**Kick-off: straight male push-in fitting, 1/4 NPT to 5/32 in tube**

Machine builders who buy our valves and cylinders need a fitting that joins plastic air tube to a 1/4 NPT port. Today they buy it elsewhere. We expect to make 500,000 a year. Factory cost should stay below 0.80 US dollars, packed.

What it must fit:
- Port: 1/4-18 NPT to ASME B1.20.1. Hand-tight engagement is 5.79 mm. Fitters add up to three turns, and nothing may bottom on the port face. No tape or paste on site.
- Tube: 5/32 in polyurethane or nylon, 3.87 to 4.07 mm outside, about 2.5 mm inside.
- Tools: a 9/16 in spanner, at up to 12 N m. On crowded manifolds, a 1/8 in hexagon key put in from the tube end, at 3 N m.

What it must do:
- The tube goes in by hand and comes out by hand, with no tool. Release takes one finger and no more than 30 N. Users vent the line first.
- Hold the tube against a 55 N pull.
- Work from -0.95 to +10 bar with dry or oiled air, and survive 15 bar proof pressure.
- Work from 0 to 60 °C, in damp workshop air.
- Be no narrower inside than the tube's own bore.
- Measure no more than 24 mm overall. Manifold ports stand as close as 18 mm, so nothing may be wider than that.

We have lathes, machining centres, moulding machines, zinc die casting and assembly cells in house. Regular suppliers cover forgings, extrusions, rubber, springs and pressings, sintered parts, heat treatment, plating and coatings.

# The design

**What the fitting has to carry**

At 10 bar the tube is pushed out by 1 N/mm² × 12.4 mm² = 12 N, so the 55 N pull governs the grip. The joint that keeps the inner parts in the body sees more. Proof pressure on the whole 6.7 mm seal bore gives 1.5 × 35.3 = 53 N, and with the pull that makes 108 N. The spanner's 12 N m loads only the body. Vacuum means that the seal must work in both directions.

**Gripping by hand, releasing by finger**

A nut and ferrule would hold well but need a spanner, so they are out. That leaves spring fingers that lean toward the tube's stop: the tube spreads them going in, and they wedge when it is pulled.

The simplest form is a flat star washer. Starting from a 7.5 mm circle and leaning 36°, its fingers are only 3.6 mm long. Opening the tips from 3.3 to 4.3 mm bends each by about 0.62 mm. In 0.18 mm strip the strain is 1.5 × 0.18 × 0.62 / 3.6² = 1.3 %, and spring-temper 301 yields at about 0.7 %. Strip half as thick would survive, but at an eighth of the stiffness.

So I stand the fingers up. Each has a 2.75 mm shank along the bore, a knee, and a 3.3 mm tip. Over about 6 mm the same sum gives roughly 0.5 %. Six fingers hang from a closed band, and six legs between them stand on a support ring, so the claw cannot retreat when the button pushes on it.

The knees rest about 0.13 mm off the surrounding bore. A tube pushes them against it, and each tip becomes a strut between bore and tube. A 55 N pull then squeezes the tube with up to 55 × tan 36° = 40 N.

**One seal for both directions**

A lip seal holds pressure one way only, so vacuum would call for a second. A standard 3.68 × 1.78 mm NBR O-ring works both ways and costs less than a special moulding. In a 6.7 mm bore, 3.97 mm tube squeezes it 23 %; the tube's limits give 21 to 26 %. The claw bites more than 1 mm outside the gland, so the seal bears on tube that is not bitten.

The support ring closes the gland. Its 4.25 mm hole keeps the rubber in, and its 30° funnel leads a crooked tube into the seal.

**Fitting the stack into 24 mm**

With the seal beyond the thread, the gland floor would move from 8.1 to 12.1 mm from the fitting's port end and the fitting would grow from 23.2 to 27.2 mm. I put the tube stop, the seal and most of the support ring inside the threaded end instead.

The price is a thin wall. The thread ends in an 11.6 mm undercut, where the tool leaves the cut, and the 9.3 mm ring recess lies under it. That leaves 1.15 mm. At 12 N m the shear there is 12,000 × 5.8 / 1,043 = 67 MPa. Acetal yields in shear at about 40 MPa, so a plastic body fails. Free-cutting brass C360 stands about 180 MPa, and it cuts faster than stainless steel, which the cost aim needs.

The shoulder stands 12.1 mm from the fitting's port end. Hand-tight plus three turns takes 10.02 mm, so the hexagon stays clear of the port face. A shoulder at 10.5 mm would clear it by only 0.48 mm, and its undercut would end the thread at 8.6 mm, short of the standard's 10.2 mm. The longer end costs 1.6 g of brass and a deeper broach.

**Two ways to turn it**

The body is 14 mm hexagon bar, the low limit for a 9/16 in spanner, with its corners turned to 16 mm. The airway is a 3.2 mm hexagon that also takes the 1/8 in key. The key goes in through the tube end with the button held down. Its torque enters inside the thread and bypasses the undercut.

**Closing the body**

The claw's band is 8.29 mm across its corners and needs a ledge with a 6 mm hole above it, so the ledge must be a separate piece. A screwed ring would need two more threads. I use a plain turned brass sleeve, pressed in over 4 mm of length and home on a step.

Once plated, the fit is 0.03 to 0.07 mm tight. At the loose end I estimate 28 MPa of contact: 28 × 126 mm² × 0.15 friction = 530 N, against 108 N. The seat begins 1.3 mm beyond the undercut and stops 1 mm short of the body's thin mouth. The ring and claw keep 0.1 mm of end play, so the press loads neither.

**A button that spares the claw**

The button's 4.9 mm nose slides down the leaning tips and opens them to about 4.3 mm, clear of a 4.07 mm tube. A shoulder meets the sleeve after 0.8 mm and ends the stroke. The fingers push the button back, so there is no other spring.

Two hooked arms in the stem snap behind the sleeve's lip with 0.3 mm of catch each. With the smallest tube inside, the two arms can bend in by 0.33 mm between them and need 0.6 mm to pass the lip, so the button stays captive.

**Making half a million**

- **Body:** turned from bar. The bores above the hexagon socket step down toward the port, so they are cut from the tube end. The hexagon socket is broached through a 3.25 mm pilot. The body is nickel plated, and the thread gets a PTFE coat that replaces tape.
- **Sleeve:** turned from round bar and nickel plated.
- **Claw:** slit and bent in a progressive die, wrapped, and welded down one leg. Knee bends are 0.8 mm inside, over four strip thicknesses.
- **Support ring and button:** injection moulded in acetal, with 0.6° of draft. The button needs two slides for its hooks and slits.
- **Seal:** bought.

**Assembly**

Stand the body thread down. Push in the greased seal, then the support ring. Put the claw into the sleeve from its inner end and press the pair home. Snap the button in last, then leak test.

**Check against the brief**

- **Port thread:** pitch and taper are met, and the pitch diameter at the small end, 12.11 mm, is within tolerance of the standard's 12.13 mm. The effective length is met: the thread runs 10.24 mm before the undercut, where the standard has 10.2 mm, and covers hand-tight plus three turns. Over the last 1.9 mm its crests stay at the pipe's own 13.72 mm, up to 0.06 mm low, as they do on pipe.
- **No bottoming at three turns:** met at the stated 5.79 mm, with 12.1 - 10.02 = 2.08 mm to spare; a port tapped a full turn deep takes 1.41 mm of that. The standard lets the body's own thread run a turn small as well, 2.82 mm in all, so the drawing must hold the plated thread to at most 0.4 turn small: 1.4 × 1.41 = 1.97 mm. That limit isn't in the model yet.
- **No tape:** PTFE coat; sealing to be tested.
- **Tube 3.87 to 4.07 mm:** met; the tightest rigid bore it passes is 4.2 mm.
- **Spanner, 12 N m:** met, 67 MPa at the undercut.
- **Key, 3 N m:** the size fits; the torque is to be tested. The key's corners rub the seal, so a burred key can nick it. Leakage after keying is to be tested too; if the seal gets cut, the gland or the socket must change.
- **By hand, release under 30 N:** pushing the tube in is estimated at 10 to 25 N and release at 10 N; both to be tested.
- **55 N pull:** the press fit has ample margin by estimate. The bite in soft tube, above all at 60 °C, is to be tested.
- **-0.95 to +10 bar, 15 bar proof:** to be tested, with dry and with oiled air.
- **0 to 60 °C, damp air:** materials chosen for it; to be tested.
- **Passage:** met, 3.25 mm against 2.5 mm.
- **Size:** met, 23.2 mm long and 16 mm across.
- **Cost:** not costed; cycle times and suppliers' prices must be summed against the 0.80 dollars, packed, before release. Brass, the standard O-ring and the plain press fit serve it.

Two weak spots must be mended before release. The fingers reach an estimated 1,170 MPa at full stroke in the tightest press fit, against 1,350 MPa yield, and 0.1 to 0.2 mm of extra stroke would use that up. The worst stroke has to be worked out and given a tolerance, which the model lacks. The sleeve yields slightly in the tighter half of its fit, so that fit must become lighter or its band narrower; the grip has room for it. I accept that, with a tube in, the button has about 0.5 mm of loose play.

design.py (build123d, millimetres) builds the pieces and their assembly, and ends with product, the parts list, where each made piece names the folder of its shop programs. Its other words: bodies: what moves as one, the first standing still; joins: how the copies of a body hold; joints: a tree, each at 0 in the pose drawn; stops: copies that meet at the end of a range; followers: pushed along until they touch; order: each copy with the way it comes from, and how far; show: about six seconds of the product at work; stands: false if it is held, hung or bolted down; mounted: what a wall, door or bench holds; limbs: a latch, tab or flap that bends as part of its piece; yearly: how many are made in a year; spec: the ratings, loads, sizes and flows of such a product; tolerances: datums, sizes and fits that matter, by piece.

FILE: design.py
"""Straight male push-in fitting, 1/4 NPT to 5/32 in tube. Each piece stands along z, port end down."""
from math import atan, cos, degrees, radians, sin, tan

from build123d import *


# Port thread: 1/4-18 NPT, ASME B1.20.1, with crest and root diameters at the port face
PITCH, TAPER, FLANK = 25.4 / 18, 1 / 16, 30
PIPE_D, CREST_D, ROOT_D, ROOT_FLAT = 13.72, 13.2, 11.06, 0.1
FACE_D = 11
THREAD_L = 12.1  # to the shoulder, undercut included; hand-tight and the standard's three turns with a spanner take 10.02
UNDERCUT_D, UNDERCUT_Z, UNDERCUT_R = 11.6, 11.3, 0.2  # the thread ends in an undercut, not a fading turn
THREAD_TURNS, THREAD_END = 8, 130  # the groove ends so many degrees from a corner of the hexagon
LEAD_L = (CREST_D - FACE_D) / (2 - TAPER)
CONE_L = (PIPE_D - CREST_D) / TAPER

# Body
BODY_L = 18.8
HEX_AF = 14  # 14 mm bar, the low limit for a 9/16 in spanner
HEX_D, HEX_FROM, HEX_TO, HEX_CHAMFER = 16, 12.6, 17.3, 30
MOUTH_D = HEX_D - 2 * (BODY_L - HEX_TO) / tan(radians(HEX_CHAMFER))
KEY_AF, PILOT_D = 3.2, 3.25  # airway, and socket for a 1/8 in key, ASME B18.3
SINK_D, SINK_ANGLE = 5.8, 118
POCKET_D, STOP_Z = 4.2, 7.2  # push-in socket for 5/32 in (3.97) or 4 mm tube
GLAND_D, GLAND_Z = 6.7, 8.1  # squeezes the seal 23 % once the tube is in
RECESS_D, RING_Z = 9.3, 10.4  # takes the support ring
SEAT_D, SLEEVE_Z = 10, 13.4  # the sleeve is pressed home on this step
MOUTH_L = 1  # the seat's lead-in, which keeps the press fit out of the thin mouth
LEAD_IN, LEAD_IN_L = 0.15, 0.4  # for tube, seal, claw and sleeve

# Seal: O-ring AS568-007
SEAL_BORE, SEAL_CORD = 3.68, 1.78

# Mouldings
DRAFT, BLEND = 0.6, 0.3

# Support ring
END_PLAY = 0.1  # of ring and claw under the sleeve, so that the press loads neither
RING_D, RING_L = RECESS_D - 0.2, SLEEVE_Z - RING_Z - END_PLAY
RING_HOLE, RING_LAND, FUNNEL_ANGLE = 4.25, 0.3, 30
GATE_FLAT = 0.4  # depth of the flat on the rim that keeps the gate's vestige off the body's bore

# Sleeve
PRESS_FIT = 0.03  # as turned; the nickel on both pieces brings it to 0.05
FIT_BAND = 0.02  # once plated, the sleeve may be so much over size and its seat so much under
SLEEVE_D, SLEEVE_L, COLLAR_CHAMFER = SEAT_D + PRESS_FIT, 6.7, 0.15
LIP_D, LIP_L, LIP_CHAMFER = 6, 1, 0.3
BACKING_D = 8.42  # closes 0.03 in the press and fits the claw's band; the knees lie against it once a tube spreads them

# Claw, of spring-temper strip that yields at 1350 MPa; heights are from the biting edges
STRIP, BEND_R, FINGERS = 0.18, 0.8, 6
CLAW_AF, CLAW_L, BAND_L, FOOT_Z = 7.5, 7, 1.1, 1.3
FINGER_FLAT, SLIT_MARGIN = 2.3, 0.05  # a finger's side of the band; from a tongue's edge to the band's bend
TIP_ANGLE, TIP_W, TIP_HOLLOW = 36, 1.4, 0.13
GRIP_D = 3.3  # the tips close to 3.45 under a pull, and open to 4.3 to release
PRELOAD, SPREAD = 1, 9  # degrees: tips bent past their place on the button's nose; swing of a finger to release
# The fingers push the button back; a tube holds them apart, and the button then has end play.
CORNER = 180 / FINGERS
LEG_FLAT = (CLAW_AF - 2 * BEND_R) * sin(radians(CORNER)) - FINGER_FLAT * cos(radians(CORNER))
LEG_AF = (CLAW_AF - 2 * BEND_R) * cos(radians(CORNER)) + FINGER_FLAT * sin(radians(CORNER)) + 2 * BEND_R
FINGER_W, LEG_W = FINGER_FLAT - 2 * SLIT_MARGIN, LEG_FLAT - 2 * SLIT_MARGIN
ROOT_Z, ROOT_R = CLAW_L - BAND_L, 0.25
TIP_L = (CLAW_AF - GRIP_D) / 2 / sin(radians(TIP_ANGLE)) - BEND_R * tan(radians(TIP_ANGLE / 2))
KNEE_Z = TIP_L * cos(radians(TIP_ANGLE)) + BEND_R * sin(radians(TIP_ANGLE))

# Button
HEAD_D, HEAD_L, HEAD_GAP = 10.2, 1.7, 1
SHOULDER_D, STROKE = 7.6, 0.8  # the shoulder under the head meets the collar before the fingers yield
CROWN_D, CROWN_L, ENTRY = 6.4, 0.4, 0.4
STEM_D, NOSE_D, NOSE_L = LIP_D - 0.2, 4.9, 1.1
HOOK_D, HOOK_LAND, HOOK_L = 6.6, 0.3, 1.2
ARM_W, ARM_L, SLIT = 1.7, 3.6, 1

# Places along the axis, from the port face
SEAL_Z = (GLAND_Z + RING_Z) / 2
CLAW_Z = RING_Z + RING_L - FOOT_Z
BUTTON_Z = CLAW_Z + (NOSE_D - GRIP_D) / 2 / tan(radians(TIP_ANGLE))

# Heights on the button, from its nose
HOOK_Z = SLEEVE_Z + SLEEVE_L - LIP_L - BUTTON_Z
SHOULDER_Z, STEM_L = HOOK_Z + LIP_L + STROKE, HOOK_Z + LIP_L + HEAD_GAP
BUTTON_L = STEM_L + HEAD_L + CROWN_L

LENGTH, RATED_BAR = BUTTON_Z + BUTTON_L, 10


def drafted(length):
    return length * tan(radians(DRAFT))


def thread_groove(z):
    """One turn of the taper thread's groove, from height z."""
    root, half = (ROOT_D + z * TAPER) / 2, PITCH / 2 - ROOT_FLAT / 4
    depth = (half - ROOT_FLAT / 2) / tan(radians(FLANK))
    with BuildPart() as groove:
        with BuildLine():
            Helix(PITCH, PITCH, root, center=(0, 0, z), cone_angle=degrees(atan(TAPER / 2)))
        with BuildSketch(Plane.XZ), Locations((root, z)):
            Polygon((0, -ROOT_FLAT / 2), (depth, -half), (depth, half), (0, ROOT_FLAT / 2), align=None)
        sweep(is_frenet=True)
    return Rot(Z=THREAD_END) * groove.part


def undercut():
    """Radius and height from the thread's last crest down into the undercut, and along it to the shoulder."""
    return [(PIPE_D / 2, UNDERCUT_Z - (PIPE_D - UNDERCUT_D) / 2), (UNDERCUT_D / 2, UNDERCUT_Z), (UNDERCUT_D / 2, THREAD_L)]


def body_bore():
    """Radius and height along the bore, from its mouth: sleeve seat, ring recess, seal gland and tube pocket."""
    points = [(SEAT_D / 2 + LEAD_IN, BODY_L), (SEAT_D / 2, BODY_L - MOUTH_L), (SEAT_D / 2, SLEEVE_Z),
              (RECESS_D / 2, SLEEVE_Z), (RECESS_D / 2, RING_Z)]
    for d, top, floor in (GLAND_D, RING_Z, GLAND_Z), (POCKET_D, GLAND_Z, STOP_Z):
        points += [(d / 2 + LEAD_IN, top), (d / 2, top - LEAD_IN_L), (d / 2, floor)]
    return points


def make_body():
    """The white sealant on its thread is a coat, and is not drawn."""
    grooves = [thread_groove(UNDERCUT_Z - (turn + 1) * PITCH) for turn in range(THREAD_TURNS)]
    with BuildPart() as body:
        with BuildSketch(Plane.XZ) as section:
            Polygon((0, 0), (FACE_D / 2, 0), (FACE_D / 2 + LEAD_L, LEAD_L), (PIPE_D / 2, CONE_L), *undercut(),
                    (PIPE_D / 2, THREAD_L), (HEX_D / 2, HEX_FROM), (HEX_D / 2, HEX_TO), (MOUTH_D / 2, BODY_L),
                    (0, BODY_L), align=None)
            fillet(section.vertices().sort_by_distance(undercut()[-1])[0], UNDERCUT_R)
        revolve(axis=Axis.Z)
        with BuildSketch():  # spanner flats and key socket
            RegularPolygon(HEX_AF / 2, 6, major_radius=False)
            RegularPolygon(KEY_AF / 2, 6, major_radius=False, mode=Mode.SUBTRACT)
        extrude(amount=BODY_L, mode=Mode.INTERSECT)
        with Locations(Plane.YX):
            CounterSinkHole(PILOT_D / 2, SINK_D / 2, BODY_L, SINK_ANGLE)
        with BuildSketch(Plane.XZ):
            Polygon(*body_bore(), (0, STOP_Z), (0, BODY_L), align=None)
        revolve(axis=Axis.Z, mode=Mode.SUBTRACT)
        add(grooves, mode=Mode.SUBTRACT)
    return body.part


def make_seal():
    # Drawn at its free size, a little larger than its gland
    with BuildPart() as seal:
        Torus((SEAL_BORE + SEAL_CORD) / 2, SEAL_CORD / 2)
    return seal.part


def make_support_ring():
    """Closes the seal's gland, funnels the tube into it, and carries the claw's legs."""
    throat = RING_HOLE / 2 + drafted(RING_LAND)
    with BuildPart() as ring:
        with BuildSketch(Plane.XZ):
            Polygon((RING_HOLE / 2, 0), (RING_D / 2 - drafted(RING_L), 0), (RING_D / 2, RING_L),
                    (throat + (RING_L - RING_LAND) * tan(radians(FUNNEL_ANGLE)), RING_L), (throat, RING_LAND), align=None)
        revolve(axis=Axis.Z)
        chamfer(ring.faces().sort_by(Axis.Z)[0].outer_wire().edges(), BLEND)
        split(bisect_by=Plane((RING_D / 2 - GATE_FLAT, 0, RING_L), z_dir=(-1, 0, drafted(1))))  # gate flat
    return ring.part


def claw_finger():
    """A spring shank, a knee, and a tapered tip whose hollow sheared edge bites round the tube."""
    knee = Axis((CLAW_AF / 2 - BEND_R, 0, KNEE_Z), (0, 1, 0))
    tip = Plane((GRIP_D / 2, 0, 0), x_dir=(0, 1, 0), z_dir=(1, 0, 0)).rotated((0, TIP_ANGLE, 0))
    with BuildPart() as finger:
        with BuildSketch(Plane.XY.offset(KNEE_Z)) as section, Locations(((CLAW_AF + STRIP) / 2, 0)):
            Rectangle(STRIP, FINGER_W)
        extrude(amount=ROOT_Z - KNEE_Z)
        revolve(section.sketch, knee, TIP_ANGLE)
        with BuildSketch(tip):
            with BuildLine():
                edge = SagittaArc((-TIP_W / 2, -TIP_HOLLOW), (TIP_W / 2, -TIP_HOLLOW), TIP_HOLLOW)
                Polyline(edge @ 1, (FINGER_W / 2, TIP_L), (-FINGER_W / 2, TIP_L), edge @ 0)
            make_face()
        extrude(amount=STRIP, dir=tip.z_dir)
    return finger.part


def make_claw():
    """A wrapped band, butt welded down one leg: six tongues stand as legs, and six lean inward as fingers."""
    finger = claw_finger()
    with BuildPart() as claw:
        with BuildSketch(Plane.XY.offset(ROOT_Z)) as band:
            RegularPolygon(CLAW_AF / 2 - BEND_R, FINGERS, major_radius=False, rotation=CORNER)
            RegularPolygon(LEG_AF / 2 - BEND_R, FINGERS, major_radius=False, mode=Mode.INTERSECT)
            core = band.sketch_local
            offset(core, BEND_R + STRIP)
            offset(core, BEND_R, mode=Mode.SUBTRACT)
        extrude(amount=BAND_L)
        with BuildSketch(Plane.XY.offset(FOOT_Z)), PolarLocations((LEG_AF + STRIP) / 2, FINGERS, CORNER):  # legs
            Rectangle(STRIP, LEG_W)
        extrude(amount=ROOT_Z - FOOT_Z)
        with PolarLocations(0, FINGERS):
            add(finger)
        underside = claw.edges().filter_by_position(Axis.Z, ROOT_Z - STRIP, ROOT_Z + STRIP)
        fillet(underside.filter_by(lambda edge: round(edge.length, 3) == STRIP), ROOT_R)
    return claw.part


def sleeve_bore():
    """Radius and height along the sleeve's bore, from its inner end to the lip."""
    r, lip = BACKING_D / 2, SLEEVE_L - LIP_L
    return [(r + LEAD_IN, 0), (r, LEAD_IN_L), (r, lip), (LIP_D / 2, lip)]


def make_sleeve():
    """Its lip keeps claw and button in; its bore backs the knees, so that a pull wedges the tips into the tube."""
    r = SLEEVE_D / 2
    with BuildPart() as sleeve:
        with BuildSketch(Plane.XZ):
            Polygon(*sleeve_bore(), (LIP_D / 2, SLEEVE_L), (r, SLEEVE_L), (r, LEAD_IN_L), (r - LEAD_IN, 0), align=None)
        revolve(axis=Axis.Z)
        for rim, size in (0, LIP_CHAMFER), (-1, COLLAR_CHAMFER):
            chamfer(sleeve.faces().sort_by(Axis.Z)[-1].edges().sort_by(SortBy.LENGTH)[rim], size)
    return sleeve.part


def button_bore():
    """Radius and height along the button's bore, from its mouth; it is drafted both ways from the hooks."""
    r = POCKET_D / 2
    return [(r + ENTRY, BUTTON_L), (r + drafted(BUTTON_L - HOOK_Z), BUTTON_L - ENTRY), (r, HOOK_Z), (r + drafted(HOOK_Z), 0)]


def make_button():
    """Its nose spreads the fingers; two hooked arms in its stem snap behind the sleeve's lip."""
    stem = STEM_D / 2
    shoulder = [(stem, SHOULDER_Z), (SHOULDER_D / 2, SHOULDER_Z), (SHOULDER_D / 2, STEM_L)]
    head = [(HEAD_D / 2, STEM_L), (HEAD_D / 2 - drafted(HEAD_L), STEM_L + HEAD_L)]
    with BuildPart() as button:
        with BuildSketch(Plane.XZ):  # hooks
            Polygon((stem, HOOK_Z - HOOK_L), (HOOK_D / 2, HOOK_Z - HOOK_LAND), (HOOK_D / 2, HOOK_Z), (stem, HOOK_Z), align=None)
        revolve(axis=Axis.Z)
        Box(ARM_W, HEAD_D, 2 * STEM_L, mode=Mode.INTERSECT)
        with BuildSketch(Plane.XZ) as section:  # nose, stem and head
            Polygon((NOSE_D / 2, 0), (stem, NOSE_L), *shoulder, *head, (CROWN_D / 2, BUTTON_L), *button_bore(), align=None)
            fillet([section.vertices().sort_by_distance(corner)[0] for corner in (shoulder[0], *head)], BLEND)
        revolve(axis=Axis.Z)
        with BuildSketch(Plane.XZ) as slits:
            with Locations((0, HOOK_Z - ARM_L)):
                Rectangle(ARM_W + 2 * SLIT, ARM_L + SLIT, align=(Align.CENTER, Align.MIN))
                Rectangle(ARM_W, ARM_L, align=(Align.CENTER, Align.MIN), mode=Mode.SUBTRACT)
            roots, _, tops = slits.vertices().group_by(Axis.Y)
            fillet(roots + tops, BLEND)
        extrude(amount=HOOK_D, both=True, mode=Mode.SUBTRACT)
    return button.part


def on_axis(z):
    """The fitting lies along x, on a flat of its hexagon."""
    return [z, 0, HEX_AF / 2]


def place(z):
    return Location(Plane(on_axis(z), x_dir=(0, 1, 0), z_dir=(1, 0, 0)))


def finger_limb(number):
    turn = Rot(Z=number * 360 / FINGERS)
    room = turn * split(claw_finger(), Plane.XY.offset(KNEE_Z - BEND_R / 2), Keep.BOTTOM)
    root = Plane(place(CLAW_Z) * turn * Pos((CLAW_AF + STRIP) / 2, 0, KNEE_Z))
    return {"name": f"finger {number}", "of": "Claw-1", "box": [list(room.bounding_box().min), list(room.bounding_box().max)],
            "at": list(root.origin), "axis": list(-root.y_dir), "range": [0, SPREAD]}


if __name__ == "__main__":
    assembly = Compound(children=[
        place(0) * make_body(),  # Body-1
        place(SEAL_Z) * make_seal(),  # Seal-1
        place(RING_Z) * make_support_ring(),  # Support ring-1
        place(CLAW_Z) * make_claw(),  # Claw-1
        place(SLEEVE_Z) * make_sleeve(),  # Sleeve-1
        place(BUTTON_Z) * Rot(Z=90) * make_button(),  # Button-1
    ])

limbs = [finger_limb(number + 1) for number in range(FINGERS)]
on_seat, on_sleeve = [SEAT_D / 2, 0, (SLEEVE_Z + HEX_TO) / 2], [SLEEVE_D / 2, 0, SLEEVE_L / 2]
product = {
    "name": "Push-in pneumatic fitting, 1/4 NPT to 5/32 in tube",
    "yearly": 500000,
    "pieces": {
        "Body": {"folder": "body", "material": "brass C360", "finish": "nickel"},
        "Seal": {"bought": f"ORING {SEAL_BORE}x{SEAL_CORD}", "material": "rubber NBR"},
        "Support ring": {"folder": "support_ring", "material": "acetal (POM)", "finish": "white plastic"},
        "Claw": {"folder": "claw", "material": "stainless spring steel 301", "finish": "stainless steel"},
        "Sleeve": {"folder": "sleeve", "material": "brass C360", "finish": "nickel"},
        "Button": {"folder": "button", "material": "acetal (POM)", "finish": "#c8c9c9 plastic"},
    },
    "bodies": {"body": ["Body-1"], "button": ["Button-1"]},
    # The snap only keeps the button captive: it still slides, and is also free to turn
    "joins": [["Sleeve-1", "Body-1", "press"], ["Button-1", "Sleeve-1", "snap"]],
    "joints": [{"name": "release", "type": "slide", "on": "body", "moves": "button", "at": on_axis(SLEEVE_Z + SLEEVE_L),
                "axis": [-1, 0, 0], "range": [0, STROKE]}],
    "stops": [{"joint": "release", "at": end, "between": ["Button-1", "Sleeve-1"]} for end in (0, STROKE)],
    "tolerances": {
        "Body": {"datums": [on_seat], "features": [{"at": on_seat, "size": [-FIT_BAND, 0]}]},
        "Sleeve": {"datums": [on_sleeve], "features": [{"at": on_sleeve, "size": [0, FIT_BAND]}]},
    },
    "limbs": limbs,
    "followers": [{"joint": limb["name"], "between": [limb["name"], "Button-1"], "toward": -1} for limb in limbs],
    "order": [{"put": ["Body-1"]},
              {"group": "cartridge", "steps": [{"put": ["Sleeve-1"]}, {"put": ["Claw-1"], "from": [-1, 0, 0], "travel": CLAW_L}]},
              *[{"put": [copy], "from": [1, 0, 0], "travel": BODY_L}
                for copy in ("Seal-1", "Support ring-1", "@cartridge", "Button-1")]],
    "show": [{"move": {"release": to}, "seconds": 1.5} for to in (STROKE, 0, STROKE, 0)],
    "stands": False, "mounted": ["Body-1"],  # screwed into a port
    "spec": {
        "size": [LENGTH, HEX_D, HEX_AF], "grams": 17,
        "mates": [["Body-1", "1/4 NPT"], ["Button-1", "push-in 4", on_axis(LENGTH), [1, 0, 0]]],
        "work": [{"drive": "release", "by": "finger", "out": "finger 1", "travel": 8}],
        # The tube's pull goes through claw and sleeve; the 12 N m of tightening is not listed
        "loads": [{"in": "Body-1", "bar": RATED_BAR}, {"joint": "release", "newtons": 30},
                  *[{"on": copy, "newtons": 55, "way": [1, 0, 0]} for copy in ("Sleeve-1", "Claw-1")]],
        "flows": [{"of": "air", "bar": RATED_BAR, "in": on_axis(1), "out": on_axis(LENGTH - 1), "bore": KEY_AF}],
    },
}
